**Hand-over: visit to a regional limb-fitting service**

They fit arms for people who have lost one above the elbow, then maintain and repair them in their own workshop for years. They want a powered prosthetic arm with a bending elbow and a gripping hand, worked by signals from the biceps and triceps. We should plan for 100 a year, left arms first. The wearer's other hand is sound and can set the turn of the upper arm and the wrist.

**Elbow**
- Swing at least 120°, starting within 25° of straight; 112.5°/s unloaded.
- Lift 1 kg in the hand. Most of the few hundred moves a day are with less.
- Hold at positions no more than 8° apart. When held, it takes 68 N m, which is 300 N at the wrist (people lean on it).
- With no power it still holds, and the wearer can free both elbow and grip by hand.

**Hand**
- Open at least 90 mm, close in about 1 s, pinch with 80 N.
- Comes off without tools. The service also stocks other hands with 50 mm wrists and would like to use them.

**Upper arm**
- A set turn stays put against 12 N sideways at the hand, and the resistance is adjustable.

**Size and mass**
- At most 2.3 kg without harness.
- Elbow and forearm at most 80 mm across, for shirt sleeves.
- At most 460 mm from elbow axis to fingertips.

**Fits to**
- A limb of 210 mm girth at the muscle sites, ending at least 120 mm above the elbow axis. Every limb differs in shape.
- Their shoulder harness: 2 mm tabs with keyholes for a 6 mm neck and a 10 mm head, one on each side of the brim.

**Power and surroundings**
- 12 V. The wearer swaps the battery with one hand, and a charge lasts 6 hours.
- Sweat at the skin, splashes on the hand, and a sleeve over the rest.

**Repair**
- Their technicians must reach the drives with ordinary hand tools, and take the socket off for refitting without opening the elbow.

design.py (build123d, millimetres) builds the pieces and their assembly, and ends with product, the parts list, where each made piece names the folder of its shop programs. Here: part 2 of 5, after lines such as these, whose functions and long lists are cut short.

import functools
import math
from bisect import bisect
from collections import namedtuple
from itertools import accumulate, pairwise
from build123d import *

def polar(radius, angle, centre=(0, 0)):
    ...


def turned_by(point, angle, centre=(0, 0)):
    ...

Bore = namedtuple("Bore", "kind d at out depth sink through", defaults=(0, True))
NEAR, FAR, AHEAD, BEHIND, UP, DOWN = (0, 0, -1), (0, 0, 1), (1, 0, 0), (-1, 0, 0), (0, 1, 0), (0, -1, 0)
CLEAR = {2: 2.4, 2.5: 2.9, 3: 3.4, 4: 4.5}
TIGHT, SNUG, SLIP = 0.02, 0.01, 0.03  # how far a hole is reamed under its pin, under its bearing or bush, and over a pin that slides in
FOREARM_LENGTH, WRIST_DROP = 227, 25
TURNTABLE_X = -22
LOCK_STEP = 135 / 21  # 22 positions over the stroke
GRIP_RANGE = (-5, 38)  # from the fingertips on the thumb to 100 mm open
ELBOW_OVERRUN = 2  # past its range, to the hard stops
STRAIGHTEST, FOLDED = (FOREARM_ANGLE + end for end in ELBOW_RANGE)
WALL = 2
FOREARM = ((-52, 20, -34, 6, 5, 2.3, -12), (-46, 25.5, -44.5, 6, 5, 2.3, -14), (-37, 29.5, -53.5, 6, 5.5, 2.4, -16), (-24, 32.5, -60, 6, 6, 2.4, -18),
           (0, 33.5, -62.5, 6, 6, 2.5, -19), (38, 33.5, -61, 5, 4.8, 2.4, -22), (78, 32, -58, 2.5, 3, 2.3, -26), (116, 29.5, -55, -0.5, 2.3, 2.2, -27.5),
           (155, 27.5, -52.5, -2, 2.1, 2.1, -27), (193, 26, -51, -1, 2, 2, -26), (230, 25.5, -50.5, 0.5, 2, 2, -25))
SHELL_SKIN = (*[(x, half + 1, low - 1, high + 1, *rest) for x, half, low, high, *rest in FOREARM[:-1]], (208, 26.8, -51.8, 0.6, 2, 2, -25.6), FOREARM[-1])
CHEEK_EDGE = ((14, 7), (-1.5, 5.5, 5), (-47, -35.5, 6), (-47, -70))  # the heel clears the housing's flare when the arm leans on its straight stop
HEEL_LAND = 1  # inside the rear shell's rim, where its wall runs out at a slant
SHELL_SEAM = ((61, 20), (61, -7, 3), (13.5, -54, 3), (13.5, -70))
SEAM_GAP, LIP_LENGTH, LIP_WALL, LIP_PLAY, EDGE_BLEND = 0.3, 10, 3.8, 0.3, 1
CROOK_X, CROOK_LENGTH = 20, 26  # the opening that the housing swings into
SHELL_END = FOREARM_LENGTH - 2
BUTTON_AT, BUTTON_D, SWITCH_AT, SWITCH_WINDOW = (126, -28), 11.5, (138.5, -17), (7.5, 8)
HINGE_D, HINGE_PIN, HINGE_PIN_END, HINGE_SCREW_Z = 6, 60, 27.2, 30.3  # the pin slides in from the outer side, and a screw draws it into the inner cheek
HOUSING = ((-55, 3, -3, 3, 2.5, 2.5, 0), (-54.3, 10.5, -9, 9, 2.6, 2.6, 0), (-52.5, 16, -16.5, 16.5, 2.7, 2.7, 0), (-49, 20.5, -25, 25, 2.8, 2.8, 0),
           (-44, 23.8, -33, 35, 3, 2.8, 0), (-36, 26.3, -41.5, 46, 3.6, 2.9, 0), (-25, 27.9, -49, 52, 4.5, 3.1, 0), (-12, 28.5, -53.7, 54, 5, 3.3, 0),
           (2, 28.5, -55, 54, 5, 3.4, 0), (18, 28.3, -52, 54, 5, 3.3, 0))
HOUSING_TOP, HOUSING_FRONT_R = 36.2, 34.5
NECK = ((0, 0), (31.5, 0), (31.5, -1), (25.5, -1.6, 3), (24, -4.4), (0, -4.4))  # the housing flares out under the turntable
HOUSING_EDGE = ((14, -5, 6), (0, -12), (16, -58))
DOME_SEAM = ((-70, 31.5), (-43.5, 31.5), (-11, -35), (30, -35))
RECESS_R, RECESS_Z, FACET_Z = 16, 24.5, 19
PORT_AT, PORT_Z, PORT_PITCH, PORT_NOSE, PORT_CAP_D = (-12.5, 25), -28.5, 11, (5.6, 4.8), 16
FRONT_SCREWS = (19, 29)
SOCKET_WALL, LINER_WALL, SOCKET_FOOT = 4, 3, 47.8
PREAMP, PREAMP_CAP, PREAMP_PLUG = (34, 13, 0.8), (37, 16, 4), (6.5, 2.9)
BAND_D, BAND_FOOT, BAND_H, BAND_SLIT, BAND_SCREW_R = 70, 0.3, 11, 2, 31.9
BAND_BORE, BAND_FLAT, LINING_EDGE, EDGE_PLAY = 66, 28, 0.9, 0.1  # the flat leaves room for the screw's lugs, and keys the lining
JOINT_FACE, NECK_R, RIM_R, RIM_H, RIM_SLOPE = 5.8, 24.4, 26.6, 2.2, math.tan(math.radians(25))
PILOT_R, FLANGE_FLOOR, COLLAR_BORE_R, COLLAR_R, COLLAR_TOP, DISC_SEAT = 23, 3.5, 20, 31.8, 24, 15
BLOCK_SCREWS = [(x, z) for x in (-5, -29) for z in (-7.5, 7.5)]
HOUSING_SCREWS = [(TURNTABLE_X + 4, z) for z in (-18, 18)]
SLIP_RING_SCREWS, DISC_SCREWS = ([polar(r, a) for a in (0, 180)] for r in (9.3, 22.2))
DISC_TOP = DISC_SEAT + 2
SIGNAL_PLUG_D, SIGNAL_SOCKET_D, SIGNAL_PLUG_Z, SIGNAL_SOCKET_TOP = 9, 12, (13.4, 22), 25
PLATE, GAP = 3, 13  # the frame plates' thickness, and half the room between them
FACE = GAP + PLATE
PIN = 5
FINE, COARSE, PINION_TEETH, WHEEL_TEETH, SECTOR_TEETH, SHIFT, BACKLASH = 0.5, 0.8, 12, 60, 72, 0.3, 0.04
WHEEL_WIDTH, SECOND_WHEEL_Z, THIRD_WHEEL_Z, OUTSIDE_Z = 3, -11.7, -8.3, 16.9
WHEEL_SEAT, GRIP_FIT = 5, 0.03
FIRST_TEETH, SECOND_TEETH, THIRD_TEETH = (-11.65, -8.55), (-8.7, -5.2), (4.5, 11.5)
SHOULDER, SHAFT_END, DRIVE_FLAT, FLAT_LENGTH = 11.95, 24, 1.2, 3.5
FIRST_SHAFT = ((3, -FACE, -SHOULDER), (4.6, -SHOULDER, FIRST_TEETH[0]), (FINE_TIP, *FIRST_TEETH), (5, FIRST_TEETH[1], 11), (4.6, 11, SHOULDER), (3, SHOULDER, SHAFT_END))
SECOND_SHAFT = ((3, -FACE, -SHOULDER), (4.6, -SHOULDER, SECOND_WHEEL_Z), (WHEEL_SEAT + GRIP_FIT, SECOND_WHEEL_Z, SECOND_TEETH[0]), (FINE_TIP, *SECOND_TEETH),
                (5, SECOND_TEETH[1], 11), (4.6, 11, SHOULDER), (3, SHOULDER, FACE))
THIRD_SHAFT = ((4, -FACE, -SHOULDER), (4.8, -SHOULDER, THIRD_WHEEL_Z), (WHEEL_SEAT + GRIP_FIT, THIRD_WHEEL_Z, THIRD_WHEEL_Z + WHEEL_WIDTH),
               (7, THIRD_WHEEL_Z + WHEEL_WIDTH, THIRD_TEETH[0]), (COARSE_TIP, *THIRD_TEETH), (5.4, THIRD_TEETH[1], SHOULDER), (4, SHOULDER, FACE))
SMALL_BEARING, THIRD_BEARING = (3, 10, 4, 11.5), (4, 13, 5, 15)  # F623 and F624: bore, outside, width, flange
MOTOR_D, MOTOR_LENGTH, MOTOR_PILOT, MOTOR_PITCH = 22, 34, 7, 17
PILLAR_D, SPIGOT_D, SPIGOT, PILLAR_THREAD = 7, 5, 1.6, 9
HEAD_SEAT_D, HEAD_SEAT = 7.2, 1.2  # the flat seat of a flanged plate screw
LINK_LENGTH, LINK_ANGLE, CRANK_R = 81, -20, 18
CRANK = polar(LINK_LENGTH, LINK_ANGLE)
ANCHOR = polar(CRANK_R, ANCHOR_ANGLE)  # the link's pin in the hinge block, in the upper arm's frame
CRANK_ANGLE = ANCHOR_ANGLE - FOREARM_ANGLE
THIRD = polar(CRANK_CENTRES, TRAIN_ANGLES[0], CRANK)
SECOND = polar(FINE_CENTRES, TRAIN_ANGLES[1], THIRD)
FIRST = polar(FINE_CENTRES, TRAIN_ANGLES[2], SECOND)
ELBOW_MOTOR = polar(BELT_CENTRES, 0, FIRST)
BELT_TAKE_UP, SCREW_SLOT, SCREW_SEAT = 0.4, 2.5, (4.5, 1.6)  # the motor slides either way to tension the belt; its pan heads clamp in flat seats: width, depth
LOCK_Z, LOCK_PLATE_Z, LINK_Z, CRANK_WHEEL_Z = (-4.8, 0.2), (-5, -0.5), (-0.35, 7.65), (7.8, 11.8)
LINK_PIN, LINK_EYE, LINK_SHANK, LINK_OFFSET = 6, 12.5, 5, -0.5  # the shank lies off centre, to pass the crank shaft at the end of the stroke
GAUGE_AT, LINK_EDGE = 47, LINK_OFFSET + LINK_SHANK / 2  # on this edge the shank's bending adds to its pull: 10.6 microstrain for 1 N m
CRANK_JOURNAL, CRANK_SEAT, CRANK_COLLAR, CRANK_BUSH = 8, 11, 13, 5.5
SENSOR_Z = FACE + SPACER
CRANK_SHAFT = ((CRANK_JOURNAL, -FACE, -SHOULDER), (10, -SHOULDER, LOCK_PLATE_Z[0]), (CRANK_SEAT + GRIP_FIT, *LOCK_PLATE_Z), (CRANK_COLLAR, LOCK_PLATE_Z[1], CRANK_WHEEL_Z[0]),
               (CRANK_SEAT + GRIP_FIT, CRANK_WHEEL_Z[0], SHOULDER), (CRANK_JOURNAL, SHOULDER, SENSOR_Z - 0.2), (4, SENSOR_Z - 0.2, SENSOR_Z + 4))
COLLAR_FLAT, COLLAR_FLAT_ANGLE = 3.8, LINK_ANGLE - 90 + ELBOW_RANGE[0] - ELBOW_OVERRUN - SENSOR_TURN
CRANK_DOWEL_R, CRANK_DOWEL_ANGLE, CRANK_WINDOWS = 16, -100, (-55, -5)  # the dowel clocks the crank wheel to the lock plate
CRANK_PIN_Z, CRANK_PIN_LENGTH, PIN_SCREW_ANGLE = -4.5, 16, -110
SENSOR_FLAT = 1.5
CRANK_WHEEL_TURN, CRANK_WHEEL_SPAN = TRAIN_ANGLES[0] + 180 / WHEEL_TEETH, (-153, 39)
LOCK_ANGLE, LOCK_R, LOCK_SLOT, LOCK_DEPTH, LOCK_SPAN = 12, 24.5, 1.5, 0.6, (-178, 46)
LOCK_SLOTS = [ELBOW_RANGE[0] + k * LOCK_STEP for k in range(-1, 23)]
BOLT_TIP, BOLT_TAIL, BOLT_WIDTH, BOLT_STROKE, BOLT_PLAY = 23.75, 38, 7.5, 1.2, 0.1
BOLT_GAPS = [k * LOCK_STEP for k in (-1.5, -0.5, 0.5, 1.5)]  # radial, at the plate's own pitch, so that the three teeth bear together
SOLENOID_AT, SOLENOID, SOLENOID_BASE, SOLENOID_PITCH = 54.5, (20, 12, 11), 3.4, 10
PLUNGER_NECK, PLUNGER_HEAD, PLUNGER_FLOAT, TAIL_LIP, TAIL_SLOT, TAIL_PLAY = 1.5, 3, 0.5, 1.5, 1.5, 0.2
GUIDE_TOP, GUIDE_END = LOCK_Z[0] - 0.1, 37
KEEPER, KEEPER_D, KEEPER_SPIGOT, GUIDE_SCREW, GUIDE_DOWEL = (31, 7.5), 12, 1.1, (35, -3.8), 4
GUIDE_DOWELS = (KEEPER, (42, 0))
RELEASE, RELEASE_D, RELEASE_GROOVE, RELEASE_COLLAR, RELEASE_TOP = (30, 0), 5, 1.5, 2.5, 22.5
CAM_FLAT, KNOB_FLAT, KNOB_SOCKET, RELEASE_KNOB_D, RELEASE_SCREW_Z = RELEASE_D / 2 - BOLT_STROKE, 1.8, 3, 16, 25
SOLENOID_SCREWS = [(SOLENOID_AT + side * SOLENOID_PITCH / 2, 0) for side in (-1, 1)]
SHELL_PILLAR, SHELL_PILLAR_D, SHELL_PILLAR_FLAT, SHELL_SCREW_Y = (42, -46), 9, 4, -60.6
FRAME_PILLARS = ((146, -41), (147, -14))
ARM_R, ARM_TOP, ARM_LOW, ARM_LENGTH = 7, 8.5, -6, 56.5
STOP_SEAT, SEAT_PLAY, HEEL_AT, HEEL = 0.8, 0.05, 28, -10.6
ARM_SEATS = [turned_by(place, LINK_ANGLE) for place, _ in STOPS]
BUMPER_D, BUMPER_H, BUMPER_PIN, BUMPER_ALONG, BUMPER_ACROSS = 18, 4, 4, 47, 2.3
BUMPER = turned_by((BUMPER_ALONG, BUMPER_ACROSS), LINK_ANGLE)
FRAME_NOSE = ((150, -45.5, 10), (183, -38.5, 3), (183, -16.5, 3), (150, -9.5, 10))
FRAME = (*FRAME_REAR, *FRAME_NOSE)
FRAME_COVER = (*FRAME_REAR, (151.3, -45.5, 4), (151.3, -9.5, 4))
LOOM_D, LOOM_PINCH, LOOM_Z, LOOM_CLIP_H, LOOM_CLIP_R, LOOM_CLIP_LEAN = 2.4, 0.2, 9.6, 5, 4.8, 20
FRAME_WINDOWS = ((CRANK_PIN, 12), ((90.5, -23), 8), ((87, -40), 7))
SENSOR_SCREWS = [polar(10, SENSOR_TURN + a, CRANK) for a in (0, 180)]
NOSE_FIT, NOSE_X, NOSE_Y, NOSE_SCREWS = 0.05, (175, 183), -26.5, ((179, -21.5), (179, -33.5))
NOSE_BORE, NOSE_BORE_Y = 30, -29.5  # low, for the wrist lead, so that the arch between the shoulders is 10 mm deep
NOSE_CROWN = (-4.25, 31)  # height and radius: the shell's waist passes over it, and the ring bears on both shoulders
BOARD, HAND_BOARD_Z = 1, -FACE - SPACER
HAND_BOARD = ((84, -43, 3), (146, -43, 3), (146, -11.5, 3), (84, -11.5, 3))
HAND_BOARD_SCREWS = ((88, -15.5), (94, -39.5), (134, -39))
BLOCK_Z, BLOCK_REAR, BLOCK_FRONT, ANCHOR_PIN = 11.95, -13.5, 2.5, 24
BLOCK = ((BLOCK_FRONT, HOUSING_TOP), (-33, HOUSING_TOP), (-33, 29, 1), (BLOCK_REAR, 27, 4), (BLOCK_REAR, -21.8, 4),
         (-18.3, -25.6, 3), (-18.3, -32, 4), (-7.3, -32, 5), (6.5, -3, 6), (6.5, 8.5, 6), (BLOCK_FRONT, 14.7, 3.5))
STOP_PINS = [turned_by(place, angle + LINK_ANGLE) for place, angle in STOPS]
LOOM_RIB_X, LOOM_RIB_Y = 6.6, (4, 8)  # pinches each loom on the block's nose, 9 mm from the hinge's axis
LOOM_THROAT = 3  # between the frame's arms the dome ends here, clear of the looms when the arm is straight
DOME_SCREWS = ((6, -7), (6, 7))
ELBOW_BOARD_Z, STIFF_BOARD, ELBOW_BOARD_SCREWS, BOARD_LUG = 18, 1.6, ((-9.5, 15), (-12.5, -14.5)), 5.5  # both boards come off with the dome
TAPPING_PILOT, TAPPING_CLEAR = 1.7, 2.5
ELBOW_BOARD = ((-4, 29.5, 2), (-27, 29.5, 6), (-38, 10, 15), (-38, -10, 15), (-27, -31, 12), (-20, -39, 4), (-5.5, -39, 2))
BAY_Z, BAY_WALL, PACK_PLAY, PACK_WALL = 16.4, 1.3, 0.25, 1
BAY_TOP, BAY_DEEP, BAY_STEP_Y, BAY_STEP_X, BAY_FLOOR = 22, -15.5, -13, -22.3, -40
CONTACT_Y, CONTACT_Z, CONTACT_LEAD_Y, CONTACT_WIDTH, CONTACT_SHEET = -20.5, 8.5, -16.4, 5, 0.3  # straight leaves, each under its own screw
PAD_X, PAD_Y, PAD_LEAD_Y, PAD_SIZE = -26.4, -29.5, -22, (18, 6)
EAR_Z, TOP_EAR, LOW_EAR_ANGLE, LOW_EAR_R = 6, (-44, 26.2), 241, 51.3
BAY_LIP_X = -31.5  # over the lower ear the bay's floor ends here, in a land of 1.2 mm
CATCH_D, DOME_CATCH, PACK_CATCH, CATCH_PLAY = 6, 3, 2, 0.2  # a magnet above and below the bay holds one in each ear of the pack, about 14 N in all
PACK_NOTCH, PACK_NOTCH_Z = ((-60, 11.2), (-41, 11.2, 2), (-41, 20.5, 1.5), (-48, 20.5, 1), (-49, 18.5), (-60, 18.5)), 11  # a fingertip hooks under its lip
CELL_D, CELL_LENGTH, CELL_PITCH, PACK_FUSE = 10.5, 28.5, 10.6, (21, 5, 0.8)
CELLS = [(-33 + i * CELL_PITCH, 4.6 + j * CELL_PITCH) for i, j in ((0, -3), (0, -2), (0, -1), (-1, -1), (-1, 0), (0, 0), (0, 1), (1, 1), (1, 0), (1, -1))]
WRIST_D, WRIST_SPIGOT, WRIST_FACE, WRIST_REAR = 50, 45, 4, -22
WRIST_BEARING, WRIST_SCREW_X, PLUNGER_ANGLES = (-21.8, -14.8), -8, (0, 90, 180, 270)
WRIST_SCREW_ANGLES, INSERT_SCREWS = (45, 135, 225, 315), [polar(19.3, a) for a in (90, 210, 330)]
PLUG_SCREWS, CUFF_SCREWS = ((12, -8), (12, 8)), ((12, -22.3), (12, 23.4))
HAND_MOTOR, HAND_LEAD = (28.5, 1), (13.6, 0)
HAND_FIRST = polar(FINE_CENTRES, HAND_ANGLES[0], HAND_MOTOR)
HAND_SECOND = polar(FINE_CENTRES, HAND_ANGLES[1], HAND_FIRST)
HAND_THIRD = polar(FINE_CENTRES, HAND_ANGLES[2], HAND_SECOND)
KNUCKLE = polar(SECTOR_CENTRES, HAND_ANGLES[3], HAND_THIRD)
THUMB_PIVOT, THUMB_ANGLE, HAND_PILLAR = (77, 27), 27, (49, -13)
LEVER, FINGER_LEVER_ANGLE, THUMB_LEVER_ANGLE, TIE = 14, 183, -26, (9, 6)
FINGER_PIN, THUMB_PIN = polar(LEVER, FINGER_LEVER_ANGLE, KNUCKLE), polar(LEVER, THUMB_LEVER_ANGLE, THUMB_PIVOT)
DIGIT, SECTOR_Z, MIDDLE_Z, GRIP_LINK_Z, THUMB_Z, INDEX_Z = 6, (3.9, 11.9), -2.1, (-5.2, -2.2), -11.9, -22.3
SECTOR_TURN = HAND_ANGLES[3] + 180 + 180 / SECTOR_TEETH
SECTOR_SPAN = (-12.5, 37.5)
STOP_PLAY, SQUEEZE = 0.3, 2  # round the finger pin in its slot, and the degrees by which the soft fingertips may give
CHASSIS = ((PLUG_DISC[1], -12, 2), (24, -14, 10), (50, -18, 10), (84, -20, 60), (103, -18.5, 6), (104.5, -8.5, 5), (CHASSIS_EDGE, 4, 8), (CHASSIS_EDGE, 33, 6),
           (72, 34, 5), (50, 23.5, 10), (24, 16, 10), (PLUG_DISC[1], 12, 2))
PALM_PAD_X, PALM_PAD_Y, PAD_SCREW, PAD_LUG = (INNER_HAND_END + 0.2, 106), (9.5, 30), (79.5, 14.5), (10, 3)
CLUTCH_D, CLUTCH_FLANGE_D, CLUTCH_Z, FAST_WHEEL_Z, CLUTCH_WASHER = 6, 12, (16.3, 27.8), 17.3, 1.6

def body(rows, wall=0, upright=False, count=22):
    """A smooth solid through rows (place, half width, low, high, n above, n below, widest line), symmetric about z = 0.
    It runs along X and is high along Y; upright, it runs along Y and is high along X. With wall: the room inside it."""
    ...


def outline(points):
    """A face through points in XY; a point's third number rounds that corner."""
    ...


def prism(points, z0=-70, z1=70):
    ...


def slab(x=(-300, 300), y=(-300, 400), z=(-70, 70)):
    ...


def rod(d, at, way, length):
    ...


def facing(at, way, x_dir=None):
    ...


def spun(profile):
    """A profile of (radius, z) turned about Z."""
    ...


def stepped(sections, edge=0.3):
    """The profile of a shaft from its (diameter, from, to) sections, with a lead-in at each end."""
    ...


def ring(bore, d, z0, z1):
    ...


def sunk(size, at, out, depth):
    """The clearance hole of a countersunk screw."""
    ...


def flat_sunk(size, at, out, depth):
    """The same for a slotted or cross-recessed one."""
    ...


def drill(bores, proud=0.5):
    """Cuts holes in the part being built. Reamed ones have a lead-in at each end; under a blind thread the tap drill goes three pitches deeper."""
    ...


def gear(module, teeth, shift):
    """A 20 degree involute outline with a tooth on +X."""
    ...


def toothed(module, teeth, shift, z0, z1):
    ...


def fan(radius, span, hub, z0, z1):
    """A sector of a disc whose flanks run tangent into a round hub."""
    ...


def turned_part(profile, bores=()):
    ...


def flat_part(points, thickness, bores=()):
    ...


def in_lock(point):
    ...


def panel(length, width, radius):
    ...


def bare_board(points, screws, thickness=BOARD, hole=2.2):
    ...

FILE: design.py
def make_preamp_cap():
    with BuildPart() as cap:
        add(prism(panel(*PREAMP_CAP[:2], 2), 0, PREAMP_CAP[2]))
        fillet(cap.edges().group_by(Axis.Z)[-1], 1)
        add(prism(panel(PREAMP[0] + 0.6, PREAMP[1] + 0.6, 1), 0, PREAMP_CAP[2] - 0.8), mode=Mode.SUBTRACT)
        with Locations((PREAMP_CAP[0] / 2, 4, 0)):
            Box(4, 3, 2 * PREAMP_CAP[2] - 2, mode=Mode.SUBTRACT)  # the lead leaves here
    return cap.part


# ---- Turntable
def rim(side, r):
    """The point at radius r on the cone of the lower (-1) or upper (1) rim."""
    return r, JOINT_FACE + side * (RIM_H + (RIM_R - r) * RIM_SLOPE)


def on_turntable(x, z):
    return x - TURNTABLE_X, -z


COLLAR_FOOT = SOCKET_FOOT - HOUSING_TOP
COLLAR_GROOVES, COLLAR_GROOVE = (COLLAR_FOOT + 3, COLLAR_FOOT + 7.5), (0.8, 2.5)  # places; depth and width
COLLAR = [(COLLAR_BORE_R, JOINT_FACE - 2), (PILOT_R - 0.35, JOINT_FACE - 2), (PILOT_R - 0.03, JOINT_FACE - 1.68), (PILOT_R - 0.03, JOINT_FACE), (RIM_R, JOINT_FACE),
          rim(1, RIM_R), rim(1, NECK_R), (NECK_R, COLLAR_FOOT), (COLLAR_R, COLLAR_FOOT),
          *[(COLLAR_R - deep, z + high) for z in COLLAR_GROOVES for deep, high in ((0, 0), (COLLAR_GROOVE[0], 0), COLLAR_GROOVE, (0, COLLAR_GROOVE[1]))],
          (COLLAR_R, COLLAR_TOP - 0.6), (COLLAR_R - 0.6, COLLAR_TOP), (29.5, COLLAR_TOP), (29, COLLAR_TOP - 0.5), (29, DISC_SEAT), (COLLAR_BORE_R, DISC_SEAT)]
FLANGE = [(3, 0), (NECK_R - 0.3, 0), (NECK_R, 0.3), rim(-1, NECK_R), rim(-1, RIM_R), (RIM_R, JOINT_FACE), (PILOT_R + 0.3, JOINT_FACE), (PILOT_R, JOINT_FACE - 0.3),
          (PILOT_R, FLANGE_FLOOR), (3, FLANGE_FLOOR)]
FLANGE_BORES = [*[sunk(3, (*on_turntable(*p), FLANGE_FLOOR), FAR, FLANGE_FLOOR) for p in BLOCK_SCREWS + HOUSING_SCREWS],
                *[Bore("tap", 2, (*p, FLANGE_FLOOR), FAR, FLANGE_FLOOR) for p in SLIP_RING_SCREWS]]
LINING_LIP, LINING_GROOVE, BAND_TOP = NECK_R + 0.2, RIM_R + 0.2, BAND_FOOT + BAND_H
BAND_BED = (BAND_FOOT + LINING_EDGE, BAND_TOP - LINING_EDGE)  # between the lining's two edges
BAND_Z = (BAND_BED[0] + EDGE_PLAY, BAND_BED[1] - EDGE_PLAY)
LINING = [(LINING_LIP, BAND_FOOT), (BAND_D / 2, BAND_FOOT), (BAND_D / 2, BAND_TOP), (LINING_LIP, BAND_TOP), rim(1, LINING_LIP), rim(1, LINING_GROOVE), rim(-1, LINING_GROOVE), rim(-1, LINING_LIP)]
BAND = [(BAND_FLAT, BAND_Z[0]), *stepped([(BAND_D, *BAND_Z)])[1:-1], (BAND_FLAT, BAND_Z[1])]
BAND_SEATS, BAND_NOTCH = {1: 3.4, -1: 6.5}, 6.4  # by side: under the springs, and at the screw's tip
BAND_BORES = [Bore(kind, d, (BAND_SCREW_R, side * BAND_SEATS[side], JOINT_FACE), (0, side, 0), BAND_SEATS[side]) for kind, d, side in (("drill", 3.2, 1), ("tap", 3, -1))]
DISC = [(SIGNAL_SOCKET_D / 2, DISC_SEAT), (28.5, DISC_SEAT), (28.9, DISC_SEAT + 0.4), (28.9, DISC_TOP), (SIGNAL_SOCKET_D / 2, DISC_TOP)]
DISC_BORES = [sunk(2, (*p, DISC_TOP), FAR, DISC_TOP - DISC_SEAT) for p in DISC_SCREWS]
COLLAR_BORES = [Bore("tap", 2, (*p, DISC_SEAT), FAR, 4.8, through=False) for p in DISC_SCREWS]


def make_lamination_collar():
    return turned_part(COLLAR, COLLAR_BORES)


def make_connector_disc():
    return turned_part(DISC, DISC_BORES)


def make_turntable_flange():
    return turned_part(FLANGE, FLANGE_BORES)


def band_bore():
    with BuildSketch() as bore:
        Circle(BAND_BORE / 2)
        with Locations((BAND_FLAT, 0)):
            Rectangle(BAND_D, BAND_D, align=(Align.MIN, Align.CENTER), mode=Mode.SUBTRACT)
        fillet([v for v in bore.vertices() if abs(v.X - BAND_FLAT) < 1e-6], 4)
    return bore.face()


def band_slit():
    return slab((0, BAND_D), (-BAND_SLIT / 2, BAND_SLIT / 2))


def make_band_lining():
    with BuildPart() as lining:
        add(spun(LINING))
        with BuildSketch(Plane.XY.offset(BAND_BED[0])):
            Circle(BAND_D)
            add(band_bore(), mode=Mode.SUBTRACT)
        extrude(amount=thickness_of(BAND_BED), mode=Mode.SUBTRACT)
        add(band_slit(), mode=Mode.SUBTRACT)
    return lining.part


def make_friction_band():
    with BuildPart() as band:
        add(spun(stepped([(BAND_D, *BAND_Z)])))
        extrude(band_bore(), BAND_TOP, dir=FAR, mode=Mode.SUBTRACT)
        add(band_slit(), mode=Mode.SUBTRACT)
        for side, seat in BAND_SEATS.items():
            with BuildSketch(Plane.XZ.offset(-side * seat)):
                with Locations((BAND_SCREW_R + 5, JOINT_FACE)):
                    SlotCenterToCenter(10, BAND_NOTCH)
            extrude(amount=-side * BAND_D / 2, mode=Mode.SUBTRACT)
        drill(BAND_BORES)
    return band.part


# ---- Humeral housing
def cheek_recess(side, wall):
    """The round recess and the facet that make room for a cheek of the forearm."""
    floor, facet = side * (RECESS_Z - wall), side * (FACET_Z - wall)
    wedge = [Wire.make_polygon([(*turned_by(p, FOLDED), z) for p in ((-6 - wall, edge), (60, edge), (60, -40), (-6 - wall, -40))])
             for z, edge in ((facet, -3 + wall / 2), (facet + side * 14, 18 + wall / 2))]
    return [Solid.make_cone(RECESS_R - 5 + wall / 2, RECESS_R + 5 + wall / 2, 8, Plane((0, 0, floor), z_dir=(0, 0, side))), Solid.make_loft(wedge, ruled=True)]


def swing_room(low, high, start, end, centre=(0, 0)):
    """The outline that an arm or the link sweeps between the stops, from its two edges."""
    straight, folded = ([turned_by((along, edge), angle + LINK_ANGLE, centre) for along in (start, end)]
                        for edge, angle in ((low, STRAIGHTEST - ELBOW_OVERRUN), (high, FOLDED + ELBOW_OVERRUN)))
    return [*straight, (70, -70), *folded[::-1]]


def link_room():
    return prism(swing_room(LINK_EDGE - LINK_SHANK - 2, LINK_EDGE + 1, 0, 50, ANCHOR), LINK_Z[0] - 0.7, LINK_Z[1] + 0.7)


@functools.cache
def housing_shell():
    """Housing and dome as one, open below where the forearm covers it."""
    forms = []
    for wall in (0, WALL):
        edge = ((12, -4, 5), (-2, -10.5), (-2, -14), (30, -14), (30, -58)) if wall else HOUSING_EDGE
        with BuildPart() as form:
            add(body(HOUSING, wall))
            add(prism([(-60, HOUSING_TOP - wall), (edge[0][0], HOUSING_TOP - wall), *edge, (-60, -58)]), mode=Mode.INTERSECT)
            add(slab((-10, 40), (-11.5 - wall, 60)) - rod(2 * (HOUSING_FRONT_R - wall), (TURNTABLE_X, -70, 0), UP, 140), mode=Mode.SUBTRACT)
            for cutter in (*cheek_recess(-1, wall), *cheek_recess(1, wall)):
                add(cutter, mode=Mode.SUBTRACT)
        forms.append(form.part)
    with BuildPart() as shell:
        add(forms[0])
        add(forms[1], mode=Mode.SUBTRACT)
        add([prism(swing_room(ARM_LOW - 1, ARM_TOP + 0.7, -ARM_R / 2, 70), z, z + PLATE + 1) for z in (-FACE - 0.5, GAP - 0.5)], mode=Mode.SUBTRACT)
        add(link_room(), mode=Mode.SUBTRACT)
        add(slab((-10, 30), (-70, -35), [(sum(LINK_Z) + side * (2 * BUMPER_H + 1.4)) / 2 for side in (-1, 1)]), mode=Mode.SUBTRACT)
        add(slab((LOOM_THROAT, 30), (-70, LOOM_RIB_Y[0]), (-GAP, GAP)), mode=Mode.SUBTRACT)
    return shell.part


def behind_seam(gap=0):
    return prism([*[(x + gap, y + gap) for x, y in DOME_SEAM], (30, -70), (-70, -70)])


PORT_SCREWS = [(PORT_AT[0] + side * PORT_PITCH / 2, PORT_AT[1]) for side in (-1, 1)]
FRONT_X = TURNTABLE_X + HOUSING_FRONT_R


def make_housing():
    with BuildPart() as housing:
        add(housing_shell())
        add(behind_seam(0.2), mode=Mode.SUBTRACT)
        add(facing((TURNTABLE_X, HOUSING_TOP, 0), UP, AHEAD) * turned_part(NECK) - [body(HOUSING, WALL / 2), *cheek_recess(-1, 0), *cheek_recess(1, 0)])
        for x, y, z in (((-41.5, BLOCK_FRONT + 0.3), (30, 40), BLOCK_Z + 0.3), ((-5, 6), (-16, 0), GAP)):  # the hinge block passes
            add(slab(x, y, (-z, z)), mode=Mode.SUBTRACT)
        add([rod(8, (x, HOUSING_TOP - 1, z), DOWN, 5) for x, z in HOUSING_SCREWS])
        drill([Bore("drill", 4, (x, HOUSING_TOP, z), UP, 6) for x, z in HOUSING_SCREWS])
        add([rod(6.5, (BLOCK_FRONT, y, 0), AHEAD, FRONT_X - BLOCK_FRONT - 1) for y in FRONT_SCREWS])
        drill([flat_sunk(2.5, (FRONT_X - 0.2, y, 0), AHEAD, 10) for y in FRONT_SCREWS])
        add([slab((LOOM_RIB_X, FRONT_X), LOOM_RIB_Y, (side * (LOOM_Z - 2.4), side * (GAP - 0.5))) & rod(2 * HOUSING_FRONT_R - WALL, (TURNTABLE_X, -70, 0), UP, 140) for side in (-1, 1)])
        with BuildSketch(Plane.XZ):
            with Locations(*[(LOOM_RIB_X - LOOM_PINCH - 0.1, side * LOOM_Z) for side in (-1, 1)]):
                SlotCenterToCenter(LOOM_D, LOOM_D)
        extrude(amount=-LOOM_RIB_Y[1] - 1, mode=Mode.SUBTRACT)
        add(link_room(), mode=Mode.SUBTRACT)
        add(rod(PORT_CAP_D + 1, (*PORT_AT, PORT_Z), FAR, 3))
        add(Pos(PORT_AT) * prism(panel(PORT_NOSE[0] + 0.4, PORT_NOSE[1] + 0.4, 1.2), PORT_Z - 1, PORT_Z + 4), mode=Mode.SUBTRACT)
        drill([flat_sunk(2, (*p, PORT_Z), NEAR, 4) for p in PORT_SCREWS])
        add(rod(HINGE_D + 2, (0, 0, -40), FAR, 80), mode=Mode.SUBTRACT)
    return housing.part


LOW_EAR = polar(LOW_EAR_R, LOW_EAR_ANGLE)
EARS = (((*TOP_EAR, 0), BEHIND), ((*LOW_EAR, 0), (*polar(1, LOW_EAR_ANGLE), 0)))


def bay(grow=0, step=BAY_STEP_X):
    """The battery bay: deep under the turntable, shallow behind the link."""
    return prism([(-70, BAY_TOP + grow), (BAY_DEEP + grow, BAY_TOP + grow), (BAY_DEEP + grow, BAY_STEP_Y - grow), (step + grow, BAY_STEP_Y - grow),
                  (step + grow, BAY_FLOOR - grow), (-70, BAY_FLOOR - grow)], -BAY_Z - grow, BAY_Z + grow)


def ears(grow=0):
    """The room of the pack's two ears."""
    tip, root = (turned_by((LOW_EAR_R, along), LOW_EAR_ANGLE) for along in (5 + grow, -14))
    return [slab((-70, TOP_EAR[0]), (BAY_TOP - 2, TOP_EAR[1] + 4.2 + grow), (-EAR_Z - grow, EAR_Z + grow)),
            prism([root, tip, polar(20, LOW_EAR_ANGLE, tip), (-70, -70), (-70, root[1])], -EAR_Z - grow, EAR_Z + grow)]


def make_dome():
    with BuildPart() as dome:
        add(housing_shell() & behind_seam())
        add(bay(BAY_WALL) & body(HOUSING, 1))
        add(slab((BAY_DEEP, BLOCK_REAR), (-2, 14), (-BLOCK_Z, BLOCK_Z)))  # pad on the hinge block
        add(slab((-52, TOP_EAR[0] + 6), (BAY_TOP, 31), (-EAR_Z - 2, EAR_Z + 2)) & body(HOUSING, 1.2))
        add(prism([polar(r, LOW_EAR_ANGLE + a) for r, a in ((44, -16), (56, -16), (56, 8.5), (44, 8.5))], -EAR_Z - 2, EAR_Z + 2) & body(HOUSING, 0.8))
        add([rod(5.5, (BAY_STEP_X, CONTACT_Y, side * CONTACT_Z), AHEAD, 6.5) for side in (-1, 1)])
        for side in (-1, 1):  # lugs for the boards
            with BuildSketch(Plane.XY.offset(side * ELBOW_BOARD_Z)):
                for x, y in ELBOW_BOARD_SCREWS:
                    SlotCenterPoint(((x + BAY_DEEP - 2) / 2, y), (x, y), BOARD_LUG)
            extrude(amount=side * (BLOCK_Z + 0.35 - ELBOW_BOARD_Z))
        for cutter in (bay(), *ears(), slab((-70, BAY_LIP_X), (-70, BAY_STEP_Y), (-EAR_Z, EAR_Z))):
            add(cutter, mode=Mode.SUBTRACT)
        drill([Bore("drill", CATCH_D + CATCH_PLAY, at, out, DOME_CATCH, through=False) for at, out in EARS])
        drill([Bore("drill", TAPPING_PILOT, (*p, side * ELBOW_BOARD_Z), (0, 0, side), 6) for p in ELBOW_BOARD_SCREWS for side in (-1, 1)])
        drill([Bore("drill", TAPPING_PILOT, (BAY_STEP_X, CONTACT_Y, side * CONTACT_Z), BEHIND, 7) for side in (-1, 1)])
        drill([Bore("drill", 1.8, (BAY_STEP_X, CONTACT_LEAD_Y, side * CONTACT_Z), BEHIND, 2) for side in (-1, 1)])  # the contacts' leads
        drill([sunk(3, (BAY_DEEP, y, z), BEHIND, 2) for y, z in DOME_SCREWS])
    return dome.part


PACK_Z = BAY_Z - PACK_PLAY
LID_Z = PACK_Z - PACK_WALL
CELL_Z = CONTACT_SHEET + CELL_LENGTH / 2 - LID_Z  # the cells are glued on the floor, and the fuse stays 0.7 under the lid


@functools.cache
def pack_form():
    with BuildPart() as form:
        add([bay(-PACK_PLAY, PAD_X + PACK_PLAY), *ears(-PACK_PLAY)])
        add(body(HOUSING), mode=Mode.INTERSECT)
    return form.part


def make_pack_case():
    with BuildPart() as case:
        add(pack_form())
        add(slab(z=(LID_Z, 30)), mode=Mode.SUBTRACT)
        with BuildSketch(Plane.XY.offset(-LID_Z)):
            with Locations(*CELLS):
                RectangleRounded(CELL_PITCH + 0.1, CELL_PITCH + 0.1, 3)
            with Locations(*[((a[0] + b[0]) / 2, (a[1] + b[1]) / 2) for a in CELLS for b in CELLS if a < b and math.dist(a, b) < 1.5 * CELL_PITCH and (a[0] == b[0] or a[1] == b[1])]):
                Rectangle(CELL_PITCH + 0.1, CELL_PITCH + 0.1)
        extrude(amount=2 * PACK_Z, mode=Mode.SUBTRACT)
        drill([Bore("drill", 2, (PAD_X, PAD_LEAD_Y, side * CONTACT_Z), AHEAD, 2) for side in (-1, 1)])  # leads to the pads
        drill([Bore("drill", CATCH_D + CATCH_PLAY, at, -Vector(out), PACK_CATCH, through=False) for at, out in EARS])
        add(prism(PACK_NOTCH, -PACK_NOTCH_Z, PACK_NOTCH_Z), mode=Mode.SUBTRACT)
    return case.part


def make_pack_lid():
    with BuildPart() as lid:
        add(pack_form())
        add(slab(z=(LID_Z, 30)), mode=Mode.INTERSECT)
    return lid.part


STRAP = panel(CELL_PITCH + 4, 4, 1)


def make_cell_strap():
    return flat_part(STRAP, CONTACT_SHEET)


def make_pack_pad():
    return flat_part(panel(*PAD_SIZE, 1), CONTACT_SHEET)


CONTACT_RADIUS, CONTACT_BASE = 0.8, (-5.2, 2.6)
CONTACT_BENDS = ((16, 12.5), (-45, 1.4))  # angle, and the straight that follows


def make_pack_contact():
    with BuildPart() as contact:
        with BuildLine() as path:
            last = Line((CONTACT_BASE[0], CONTACT_SHEET / 2), (CONTACT_BASE[1], CONTACT_SHEET / 2))
            for angle, straight in CONTACT_BENDS:
                last = JernArc(last @ 1, last % 1, CONTACT_RADIUS + CONTACT_SHEET / 2, angle)
                last = Line(last @ 1, last @ 1 + (last % 1) * straight)
        with BuildSketch(Plane.YZ.offset(CONTACT_BASE[0])):
            with Locations((CONTACT_SHEET / 2, 0)):
                Rectangle(CONTACT_SHEET, CONTACT_WIDTH)
        sweep(path=path.wire())
        drill([Bore("drill", CLEAR[2], (0, CONTACT_SHEET, 0), UP, CONTACT_SHEET)])
    return contact.part


PORT_CAP, CAP_SOCKET, CAP_GRIP = [(0, 0), (PORT_CAP_D / 2, 0), (PORT_CAP_D / 2 - 0.1, 5, 2), (0, 5.6)], 3.2, 0.4


def make_port_cap():
    with BuildPart() as cap:
        add(turned_part(PORT_CAP))
        add(prism(panel(*(side - CAP_GRIP for side in PORT_NOSE), 0.8), 0, CAP_SOCKET), mode=Mode.SUBTRACT)
    return cap.part


BLOCK_SEATS = [Bore("ream", d, (*p, BLOCK_Z), FAR, 2 * BLOCK_Z) for p, d in (((0, 0), HINGE_D + 2 - SNUG), (ANCHOR, LINK_PIN - TIGHT), *[(p, PIN - TIGHT) for p in STOP_PINS])]
BLOCK_BORES = [*[Bore("tap", 3, (x, HOUSING_TOP, z), UP, 8 if x < BLOCK_REAR else 6, through=x < BLOCK_REAR) for x, z in BLOCK_SCREWS],
               Bore("drill", 6, (TURNTABLE_X, HOUSING_TOP, 0), UP, 9),
               *[Bore("tap", 2.5, (BLOCK_FRONT, y, 0), AHEAD, 7.5, through=False) for y in FRONT_SCREWS],
               *[Bore("tap", 3, (BLOCK_REAR, y, z), BEHIND, 7, through=False) for y, z in DOME_SCREWS]]
FORK_FLOOR, FORK_Z = LINK_EYE / 2 + 0.5, (LINK_Z[0] - 0.3, LINK_Z[1] + 0.3)


def make_hinge_block():
    with BuildPart() as block:
        add(prism(BLOCK, -BLOCK_Z, BLOCK_Z))
        add(prism([turned_by(p, FOLDED + LINK_ANGLE, ANCHOR) for p in ((-25, FORK_FLOOR), (-25, -20), (40, -20), (40, FORK_FLOOR))], *FORK_Z), mode=Mode.SUBTRACT)
        drill(BLOCK_SEATS + BLOCK_BORES)
    return block.part


def make_bumper():
    return turned_part(ring(BUMPER_PIN - 0.4, BUMPER_D, 0, BUMPER_H))


def make_control_board():
    return bare_board([(x, -y, r) for x, y, r in ELBOW_BOARD], [(x, -y) for x, y in ELBOW_BOARD_SCREWS], STIFF_BOARD, TAPPING_CLEAR)


def make_bridge_board():
    return bare_board(ELBOW_BOARD, ELBOW_BOARD_SCREWS, STIFF_BOARD, TAPPING_CLEAR)


# ---- Forearm shells
def before_seam(shift=0):
    return prism([*[(p[0] + shift, *p[1:]) for p in SHELL_SEAM], (240, -70), (240, 20)])


SHELL_SCREW = flat_sunk(4, (SHELL_PILLAR[0], SHELL_SCREW_Y, 0), DOWN, 12)

def make_rear_shell():
    (x, y), behind = SHELL_PILLAR, prism([*CHEEK_EDGE, (-80, -70), (-80, 20), (CHEEK_EDGE[0][0], 20)])
    with BuildPart() as shell:
        add(body(FOREARM) - behind)
        fillet([edge for edge in shell.edges().filter_by(GeomType.BSPLINE) if edge.bounding_box().max.X < CROOK_X], EDGE_BLEND)
        add(body(FOREARM, LIP_WALL), mode=Mode.SUBTRACT)
        add(before_seam(LIP_LENGTH) - slab((0, x + 7), (-70, y), (-15, 15)), mode=Mode.SUBTRACT)  # leaves the lip, and a tongue for the screw
        add(before_seam() - body(FOREARM, WALL + LIP_PLAY), mode=Mode.SUBTRACT)
        add(body(FOREARM, WALL) - before_seam(-5), mode=Mode.SUBTRACT)
        add(rod(11, (x, y - SHELL_PILLAR_FLAT, 0), DOWN, 7.5))
        add([rod(HINGE_D + 6, (0, 0, side * (RECESS_Z + 0.5)), (0, 0, side), 10) & body(FOREARM, 1.2) for side in (-1, 1)])
        add(behind, mode=Mode.SUBTRACT)
        mouth = (body(FOREARM, WALL) & slab(x=(CHEEK_EDGE[-1][0] + HEEL_LAND, 0))).faces().sort_by(Axis.X)[0]
        extrude(mouth, 2 * HEEL_LAND, both=True, mode=Mode.SUBTRACT)
        with BuildSketch(Plane.XZ.offset(-12)):
            with Locations((CROOK_X, 0)):
                Ellipse(CROOK_LENGTH, RECESS_Z + 0.5)
                Rectangle(40, 2 * RECESS_Z + 1, align=(Align.MAX, Align.CENTER))
        extrude(amount=20, mode=Mode.SUBTRACT)
        add(rod(HINGE_D + 0.2, (0, 0, HINGE_PIN_END), NEAR, 70), mode=Mode.SUBTRACT)
        drill([SHELL_SCREW, sunk(3, (0, 0, HINGE_SCREW_Z), FAR, 4)], 4)
    return shell.part


WRIST_SCREWS = [((WRIST_SCREW_X, *polar(WRIST_D / 2 + 0.2, a)), (0, *polar(1, a))) for a in WRIST_SCREW_ANGLES]


def make_forearm_shell():
    seat = FOREARM_LENGTH + WRIST_REAR
    with BuildPart() as shell:
        add(body(SHELL_SKIN))
        add(body(FOREARM, WALL) & slab(x=(0, seat)), mode=Mode.SUBTRACT)
        add(before_seam(SEAM_GAP) & slab(x=(0, SHELL_END)), mode=Mode.INTERSECT)
        fillet(shell.faces().sort_by(Axis.X)[-1].edges(), EDGE_BLEND)
        add(rod(WRIST_SPIGOT + 0.3, (seat - 1, -WRIST_DROP, 0), AHEAD, 30), mode=Mode.SUBTRACT)
        drill([SHELL_SCREW, *[flat_sunk(4, (FOREARM_LENGTH + x, y - WRIST_DROP, z), out, 4) for (x, y, z), out in WRIST_SCREWS]], 2)
        add(rod(BUTTON_D + 1, (*BUTTON_AT, 0), NEAR, 40), mode=Mode.SUBTRACT)
        add(Pos(SWITCH_AT) * prism(panel(*SWITCH_WINDOW, 1), -40, 0), mode=Mode.SUBTRACT)
        add(rod(RELEASE_KNOB_D + 1, (*in_lock(RELEASE), 0), FAR, 40), mode=Mode.SUBTRACT)
    return shell.part


def make_nose_ring():
    """The shell's taper is drawn up on its rim, and both edges of the drive frame bear in its slot."""
    with BuildPart() as nose:
        add(body(FOREARM, WALL + NOSE_FIT) & slab(x=NOSE_X))
        add(slab(y=(NOSE_Y + 14, 20)) - rod(2 * NOSE_CROWN[1], (0, NOSE_CROWN[0] - NOSE_CROWN[1], 0), AHEAD, 200), mode=Mode.SUBTRACT)
        add(rod(NOSE_BORE, (0, NOSE_BORE_Y, 0), AHEAD, 200) & slab(z=(-30, GAP - 6)), mode=Mode.SUBTRACT)
        add(prism([(x, y + math.copysign(NOSE_FIT, y - NOSE_Y)) for x, y, _ in FRAME_NOSE], GAP, 30), mode=Mode.SUBTRACT)
        drill([Bore("drill", 4, (*p, GAP), FAR, 6) for p in NOSE_SCREWS])
    return nose.part


def make_loom_clip():
    with BuildPart() as clip:
        with BuildSketch():
            Circle(BUMPER_PIN / 2 + 1.4)
            with Locations((0, LOOM_CLIP_R / 2 + 1.5)):
                Rectangle(BUMPER_PIN + 2, LOOM_CLIP_R + 3)
            Circle(BUMPER_PIN / 2 + 0.1, mode=Mode.SUBTRACT)
        extrude(amount=LOOM_CLIP_H)
        with BuildSketch(Plane.YZ):  # the loom snaps in
            with Locations((LOOM_CLIP_R, LOOM_CLIP_H / 2)):
                Circle(LOOM_D / 2)
                Rectangle(4, LOOM_D - 3 * LOOM_PINCH, align=(Align.MIN, Align.CENTER))
        extrude(amount=BUMPER_PIN, both=True, mode=Mode.SUBTRACT)
    return clip.part


def make_hand_board():
    return bare_board([(x, -y, r) for x, y, r in HAND_BOARD], [(x, -y) for x, y in HAND_BOARD_SCREWS])


SWITCH_Z, TACT_STEM, TACT_HEIGHT, SLIDER, SLIDER_HEIGHT, SLIDER_TRAVEL = HAND_BOARD_Z - BOARD, 3.5, 7, 1.5, 5.5, 2
BUTTON_BORE, BUTTON_FOOT = TACT_STEM - 0.1, 4.2
BUTTON = [(0, TACT_HEIGHT), (BUTTON_BORE / 2, TACT_HEIGHT), (BUTTON_BORE / 2, BUTTON_FOOT), (BUTTON_D / 2, BUTTON_FOOT), (BUTTON_D / 2, 9.3), (BUTTON_D / 2 - 2, 10.5), (0, 10.9)]  # 0.5 under the shell


def make_control_button():
    return turned_part(BUTTON)


KNOB_FOOT = 3.7
KNOB_BORES = [Bore("drill", 1.95, (0, 0, KNOB_FOOT), NEAR, SLIDER_HEIGHT - KNOB_FOOT, through=False)]  # the slider's corners bite into it


def make_switch_knob():
    with BuildPart() as knob:
        add(prism(panel(SWITCH_WINDOW[1] - 1, SWITCH_WINDOW[0] - SLIDER_TRAVEL - 1, 0.8), KNOB_FOOT, 8.4))
        with Locations((0, 0, 8.4)):
            Box(SWITCH_WINDOW[1] - 2, 1.6, 1.6)  # ridge for a fingernail
        drill(KNOB_BORES)
    return knob.part


# ---- Frame plates: z = 0 is the near face
def plate_bores(side, reamed, pillars, sunk_screws, drilled=(), tapped=()):
    """Holes from the outer face of the near (-1) or far (1) plate."""
    z, out = PLATE * (side > 0), (0, 0, side)
    return [*[Bore("ream", d, (*p, z), out, PLATE) for p, d in reamed], *[Bore("ream", SPIGOT_D, (*p, z), out, PLATE) for p in pillars],
            *[Bore("drill", HEAD_SEAT_D, (*p, z), out, HEAD_SEAT, through=False) for p in pillars],
            *[sunk(size, (*p, z), out, PLATE) for p, size in sunk_screws], *[Bore("drill", d, (*p, z), out, PLATE) for p, d in drilled],
            *[Bore("tap", size, (*p, z), out, PLATE) for p, size in tapped]]


def motor_screws(centre):
    return [polar(MOTOR_PITCH / 2, a, centre) for a in (90, 270)]


FRAME_SEATS = [((0, 0), HINGE_D + SLIP), (CRANK, CRANK_JOURNAL + 2 - SNUG), (THIRD, THIRD_BEARING[1] - SNUG), *[(p, SMALL_BEARING[1] - SNUG) for p in (SECOND, FIRST)]]
FRAME_BORES = plate_bores(1, [*FRAME_SEATS, (BUMPER, BUMPER_PIN - TIGHT), *[(in_lock(p), GUIDE_DOWEL - TIGHT) for p in GUIDE_DOWELS]], (SHELL_PILLAR, *FRAME_PILLARS),
                          [*[(in_lock(p), 2) for p in SOLENOID_SCREWS], *[(p, 3) for p in (in_lock(GUIDE_SCREW), *NOSE_SCREWS)]],
                          (*FRAME_WINDOWS, (in_lock(RELEASE), RELEASE_D + 0.2)), [(p, 2) for p in SENSOR_SCREWS])
# Centre, width, depth
MOTOR_SLOTS = [(ELBOW_MOTOR, MOTOR_PILOT + 0.1, PLATE), *[(p, *slot) for p in motor_screws(ELBOW_MOTOR) for slot in (SCREW_SEAT, (SCREW_SLOT, PLATE))]]
COVER_BORES = plate_bores(-1, [*FRAME_SEATS, (BUMPER, BUMPER_PIN + SLIP)], (SHELL_PILLAR, *FRAME_PILLARS, in_lock(KEEPER)), (), (*FRAME_WINDOWS, ((119, -18), 11)),
                          [(p, 2) for p in HAND_BOARD_SCREWS])
CHASSIS_SEATS = [*[(p, SMALL_BEARING[1] - SNUG) for p in (HAND_FIRST, HAND_SECOND)], (HAND_THIRD, 5.5 - SNUG), (KNUCKLE, PIN + 2 - SNUG)]
CHASSIS_BORES = plate_bores(1, [*CHASSIS_SEATS, (HAND_MOTOR, MOTOR_PILOT)], (HAND_PILLAR, THUMB_PIVOT),
                            [*[(p, 2) for p in motor_screws(HAND_MOTOR)], *[(p, 3) for p in PLUG_SCREWS]], tapped=[(PAD_SCREW, 3)])
CHASSIS_COVER_BORES = plate_bores(-1, CHASSIS_SEATS, (HAND_PILLAR, THUMB_PIVOT), [(p, 3) for p in PLUG_SCREWS], [(HAND_MOTOR, MOTOR_D + 0.4), (HAND_LEAD, 4)], [(PAD_SCREW, 3)])


def frame_plate(points, bores):
    with BuildPart() as plate:
        with BuildSketch():
            add(outline(points))
            with Locations(*ARM_SEATS):
                Circle(PIN / 2 + SEAT_PLAY, mode=Mode.SUBTRACT)
        extrude(amount=PLATE)
        drill(bores)
    return plate.part


def motor_slot(centre, width):
    with BuildSketch() as slot:
        with Locations(centre):
            SlotCenterToCenter(2 * BELT_TAKE_UP, width)
    return slot.face()


def make_drive_frame():
    with BuildPart() as frame:
        add(frame_plate(FRAME, FRAME_BORES))
        for centre, width, depth in MOTOR_SLOTS:
            with BuildSketch(Plane.XY.offset(PLATE)):
                add(motor_slot(centre, width))
            extrude(amount=-depth, mode=Mode.SUBTRACT)
    return frame.part


def make_frame_cover():
    return frame_plate(FRAME_COVER, COVER_BORES)


def chassis_blank():
    """The far plate, with the slot in which the finger pin stops the open hand."""
    first, last = FINGER_LEVER_ANGLE - GRIP_RANGE[1] + math.degrees(STOP_PLAY / LEVER), FINGER_LEVER_ANGLE - GRIP_RANGE[0] + SQUEEZE
    with BuildPart() as blank:
        with BuildSketch():
            add(outline(CHASSIS))
            SlotArc(Edge.make_circle(LEVER, Plane((*KNUCKLE, 0)), first, last), 4 + 2 * STOP_PLAY, mode=Mode.SUBTRACT)
        extrude(amount=PLATE)
    return blank.part


def make_hand_chassis():
    with BuildPart() as chassis:
        add(chassis_blank())
        drill(CHASSIS_BORES)
    return chassis.part


def make_chassis_cover():
    return flat_part(CHASSIS, PLATE, CHASSIS_COVER_BORES)


def pillar(*sections, far=SPIGOT):
    spigot, end = SPIGOT_D - 0.02, sections[-1][2]
    return stepped([(spigot, -GAP - SPIGOT, -GAP), *sections, (spigot, end, end + far)], 0.2)


PILLAR_BORES = [Bore("tap", 3, (0, 0, side * (GAP + SPIGOT)), (0, 0, side), PILLAR_THREAD, through=False) for side in (-1, 1)]
PILLAR, SHELL_POST = (pillar((d, -GAP, GAP)) for d in (PILLAR_D, SHELL_PILLAR_D))
THUMB_POST = pillar((6, -GAP, THUMB_Z + DIGIT + 1.1), (8, THUMB_Z + DIGIT + 1.1, GAP))
SHELL_POST_BORES, SHELL_POST_FLAT = [Bore("tap", 4, (0, -SHELL_PILLAR_FLAT, 0), DOWN, SHELL_PILLAR_D)], 13


def make_pillar():
    return turned_part(PILLAR, PILLAR_BORES)


def make_thumb_post():
    return turned_part(THUMB_POST, PILLAR_BORES)


def make_shell_post():
    with BuildPart() as post:
        add(spun(SHELL_POST))
        add(slab(y=(-10, -SHELL_PILLAR_FLAT), z=(-SHELL_POST_FLAT / 2, SHELL_POST_FLAT / 2)), mode=Mode.SUBTRACT)
        drill(PILLAR_BORES + SHELL_POST_BORES)
    return post.part


# ---- Gears
def pinion_shaft(sections, module, teeth, flat=0):
    with BuildPart() as shaft:
        add(spun(stepped(sections)))
        add(rod(20, (0, 0, teeth[0]), FAR, teeth[1] - teeth[0]), mode=Mode.SUBTRACT)
        add(toothed(module, PINION_TEETH, SHIFT, *teeth))
        if flat:
            add(slab(x=(flat, 5), z=(SHAFT_END - FLAT_LENGTH, 30)), mode=Mode.SUBTRACT)  # for the pulley's set screw
    return shaft.part


def make_first_pinion():
    return pinion_shaft(FIRST_SHAFT, FINE, FIRST_TEETH, DRIVE_FLAT)


def make_second_pinion():
    return pinion_shaft(SECOND_SHAFT, FINE, SECOND_TEETH)


def make_third_pinion():
    return pinion_shaft(THIRD_SHAFT, COARSE, THIRD_TEETH)


def spur_gear(teeth, shift, width, bores):
    with BuildPart() as wheel:
        with BuildSketch():
            add(gear(FINE, teeth, shift))
        extrude(amount=width)
        drill(bores)
    return wheel.part


# The motor pinion slides on flush with the shaft's end and is bonded, so that the motor's bearings take no pressing; warmed, it slides off again
FAST_BORE, MOTOR_PINION_BORE, MOTOR_PINION_WIDTH = CLUTCH_D + SLIP, 3 + SLIP, 7
WHEEL_WINDOWS = [Bore("drill", 6, (*polar(8.5, a), WHEEL_WIDTH), FAR, WHEEL_WIDTH) for a in range(0, 360, 60)]


def make_wheel():
    return spur_gear(WHEEL_TEETH, -SHIFT, WHEEL_WIDTH, [Bore("ream", WHEEL_SEAT, (0, 0, WHEEL_WIDTH), FAR, WHEEL_WIDTH), *WHEEL_WINDOWS])


def make_fast_wheel():
    return spur_gear(WHEEL_TEETH, -SHIFT, WHEEL_WIDTH, [Bore("ream", FAST_BORE, (0, 0, WHEEL_WIDTH), FAR, WHEEL_WIDTH), *WHEEL_WINDOWS])


def make_motor_pinion():
    return spur_gear(PINION_TEETH, SHIFT, MOTOR_PINION_WIDTH, [Bore("ream", MOTOR_PINION_BORE, (0, 0, MOTOR_PINION_WIDTH), FAR, MOTOR_PINION_WIDTH)])


CLUTCH_BORE, CLUTCH_THREAD = 3 - TIGHT, FAST_WHEEL_Z + WHEEL_WIDTH + 1
CLUTCH_HUB = [(max(r, CLUTCH_BORE / 2), z) for r, z in stepped([(CLUTCH_FLANGE_D, CLUTCH_Z[0], FAST_WHEEL_Z), (CLUTCH_D, FAST_WHEEL_Z, CLUTCH_Z[1])])]


def make_clutch_hub():
    return turned_part(CLUTCH_HUB, [Bore("ream", CLUTCH_BORE, (0, 0, CLUTCH_Z[1]), FAR, CLUTCH_Z[1] - CLUTCH_Z[0])])


def thickness_of(faces):
    return round(faces[1] - faces[0], 2)


def through(kind, d, point, thickness):
    return Bore(kind, d, (*point, thickness), FAR, thickness)


def sector_blank(teeth, span, hub, width):
    return fan(COARSE * (teeth / 2 + 1 - SHIFT), span, hub, 0, width)


def sector_gear(teeth, span, hub, width, bores):
    with BuildPart() as sector:
        add(sector_blank(teeth, span, hub, width))
        add(toothed(COARSE, teeth, -SHIFT, 0, width), mode=Mode.INTERSECT)
        drill(bores)
    return sector.part


def crank_bores(turn, width):
    return [through("ream", CRANK_SEAT, (0, 0), width), through("ream", LINK_PIN + SLIP, polar(CRANK_R, CRANK_ANGLE - turn), width),
            through("ream", PIN - SNUG, polar(CRANK_DOWEL_R, CRANK_DOWEL_ANGLE - turn), width), *[through("drill", 9, polar(14, a - turn), width) for a in CRANK_WINDOWS]]


CRANK_HUB, LOCK_HUB, SECTOR_HUB = 9, 11, 6.5
CRANK_WHEEL_BORES = crank_bores(CRANK_WHEEL_TURN, thickness_of(CRANK_WHEEL_Z))
LOCK_PLATE_BORES = crank_bores(LOCK_ANGLE, thickness_of(LOCK_PLATE_Z))
# The crank pin slides in, and a set screw in the lock plate's rim holds it. Its hole starts on a flat that is square to it
PIN_SCREW, PIN_SCREW_MOUTH, PIN_SCREW_FLAT = 4, 6.5, ((0, -4), (4, -4), (4, 7), (0, 3, 2))
PIN_SCREW_BORE = Bore("tap", 2.5, (*polar(PIN_SCREW_MOUTH, PIN_SCREW_ANGLE - LOCK_ANGLE, polar(CRANK_R, CRANK_ANGLE - LOCK_ANGLE)), thickness_of(LOCK_PLATE_Z) / 2),
                      (*polar(1, PIN_SCREW_ANGLE - LOCK_ANGLE), 0), PIN_SCREW_MOUTH - 2)
SECTOR_BORES = [through("ream", d - TIGHT, p, thickness_of(SECTOR_Z)) for d, p in ((PIN, (0, 0)), (4, polar(LEVER, FINGER_LEVER_ANGLE - SECTOR_TURN)))]


def make_crank_wheel():
    return sector_gear(WHEEL_TEETH, CRANK_WHEEL_SPAN, CRANK_HUB, thickness_of(CRANK_WHEEL_Z), CRANK_WHEEL_BORES)


def make_finger_sector():
    return sector_gear(SECTOR_TEETH, SECTOR_SPAN, SECTOR_HUB, thickness_of(SECTOR_Z), SECTOR_BORES)


def make_crank_shaft():
    with BuildPart() as shaft:
        add(spun(stepped(CRANK_SHAFT)))
        add(slab(x=(SENSOR_FLAT, 5), z=(SENSOR_Z + 0.5, 30)), mode=Mode.SUBTRACT)  # turns the angle sensor
        add(Rot(0, 0, COLLAR_FLAT_ANGLE) * slab(x=(COLLAR_FLAT, CRANK_COLLAR), z=CRANK_SHAFT[3][1:]), mode=Mode.SUBTRACT)
    return shaft.part


def link_part(length, eye, shank, offset, thickness, bores):
    with BuildPart() as link:
        with BuildSketch() as plan:
            with Locations((0, 0), (length, 0)):
                Circle(eye / 2)
            with Locations((length / 2, offset)):
                Rectangle(length, shank)
            fillet([v for v in plan.vertices() if abs(abs(v.Y - offset) - shank / 2) < 1e-6], 4)
        extrude(amount=thickness)
        drill(bores)
    return link.part


GRIP_LINK_LENGTH, GRIP_LINK_EYE, GRIP_LINK_SHANK = math.dist(FINGER_PIN, THUMB_PIN), 8, 4.5  # the eye passes the third wheel's teeth when the hand is open
LINK_BORES = [through("ream", LINK_PIN + 2 - SNUG, (x, 0), thickness_of(LINK_Z)) for x in (0, LINK_LENGTH)]
GRIP_LINK_BORES = [through("ream", 5 - SNUG, (x, 0), thickness_of(GRIP_LINK_Z)) for x in (0, GRIP_LINK_LENGTH)]


def make_elbow_link():
    return link_part(LINK_LENGTH, LINK_EYE, LINK_SHANK, LINK_OFFSET, thickness_of(LINK_Z), LINK_BORES)


def make_grip_link():
    return link_part(GRIP_LINK_LENGTH, GRIP_LINK_EYE, GRIP_LINK_SHANK, 0, thickness_of(GRIP_LINK_Z), GRIP_LINK_BORES)


def lock_blank(thickness):
    with BuildPart() as blank:
        add(fan(LOCK_R, LOCK_SPAN, LOCK_HUB, 0, thickness))
        with BuildSketch(Plane(PIN_SCREW_BORE.at[:2], PIN_SCREW_BORE.out, FAR)):
            add(outline(PIN_SCREW_FLAT))
        extrude(amount=thickness, mode=Mode.SUBTRACT)
    return blank.part


def make_lock_plate():
    with BuildPart() as plate:
        add(lock_blank(thickness_of(LOCK_PLATE_Z)))
        with BuildSketch():
            with PolarLocations(LOCK_R, len(LOCK_SLOTS), LOCK_SLOTS[0], LOCK_STEP * len(LOCK_SLOTS)):
                SlotCenterToCenter(2 * LOCK_DEPTH, LOCK_SLOT)
        extrude(amount=thickness_of(LOCK_PLATE_Z), mode=Mode.SUBTRACT)
        drill([*LOCK_PLATE_BORES, PIN_SCREW_BORE])
    return plate.part


BOLT = [(BOLT_TIP - 1, -BOLT_WIDTH / 2), (BOLT_TAIL, -BOLT_WIDTH / 2, 0.5), (BOLT_TAIL, BOLT_WIDTH / 2, 0.5), (BOLT_TIP - 1, BOLT_WIDTH / 2)]
TAIL_SLOT_X, TAIL_SLOT_SPAN, TAIL_THROAT = BOLT_TAIL - TAIL_LIP - TAIL_SLOT / 2, PLUNGER_HEAD + PLUNGER_FLOAT, PLUNGER_NECK + PLUNGER_FLOAT
BOLT_GROOVE = (RELEASE[0] - RELEASE_D / 2 - BOLT_STROKE - 0.2, RELEASE[0] + CAM_FLAT)  # long enough for the solenoid to draw the bolt past the cam
GAP_END = LOCK_R + 0.1


def bolt_blank():
    with BuildSketch() as blank:
        add(outline(BOLT))
        Circle(BOLT_TIP, mode=Mode.SUBTRACT)
    return blank.face()


def make_lock_bolt():
    with BuildPart() as bolt:
        extrude(bolt_blank(), thickness_of(LOCK_Z), dir=FAR)
        with BuildSketch():
            with PolarLocations(GAP_END - 1, len(BOLT_GAPS), BOLT_GAPS[0], LOCK_STEP * len(BOLT_GAPS)):
                SlotCenterToCenter(2, LOCK_SLOT)
            with Locations((TAIL_SLOT_X, 0)):
                SlotCenterToCenter(TAIL_SLOT_SPAN, TAIL_SLOT, rotation=90)
                Rectangle(TAIL_SLOT + TAIL_LIP, TAIL_THROAT, align=(Align.MIN, Align.CENTER))
        extrude(amount=thickness_of(LOCK_Z), mode=Mode.SUBTRACT)
        add(slab(x=BOLT_GROOVE, z=(thickness_of(LOCK_Z) - RELEASE_GROOVE, 10)), mode=Mode.SUBTRACT)
    return bolt.part


GUIDE_CHANNEL, CHANNEL_FLOOR = BOLT_WIDTH + BOLT_PLAY, LOCK_Z[1] + 0.05
GUIDE_SEATS = [Bore("drill", SPIGOT_D, (*KEEPER, GUIDE_TOP), NEAR, KEEPER_SPIGOT + 0.2, through=False), Bore("drill", 6.8, (*RELEASE, GAP), FAR, RELEASE_COLLAR, through=False)]
# Both dowels are pressed into the frame, and the guide slides onto them
GUIDE_BORES = [Bore("tap", 3, (*KEEPER, GUIDE_TOP + GUIDE_SEATS[0].depth), NEAR, 6, through=False), Bore("tap", 3, (*GUIDE_SCREW, GAP), FAR, 6.5, through=False),
               Bore("ream", GUIDE_DOWEL + SLIP, (*GUIDE_DOWELS[0], GAP), FAR, 5.6, through=False), Bore("ream", GUIDE_DOWEL + SLIP, (*GUIDE_DOWELS[1], GAP), FAR, GAP - SOLENOID_BASE),
               Bore("drill", RELEASE_D + 0.1, (*RELEASE, GAP), FAR, GAP - CHANNEL_FLOOR),
               *[Bore("drill", CLEAR[2], (*p, GAP), FAR, GAP - SOLENOID_BASE) for p in SOLENOID_SCREWS]]
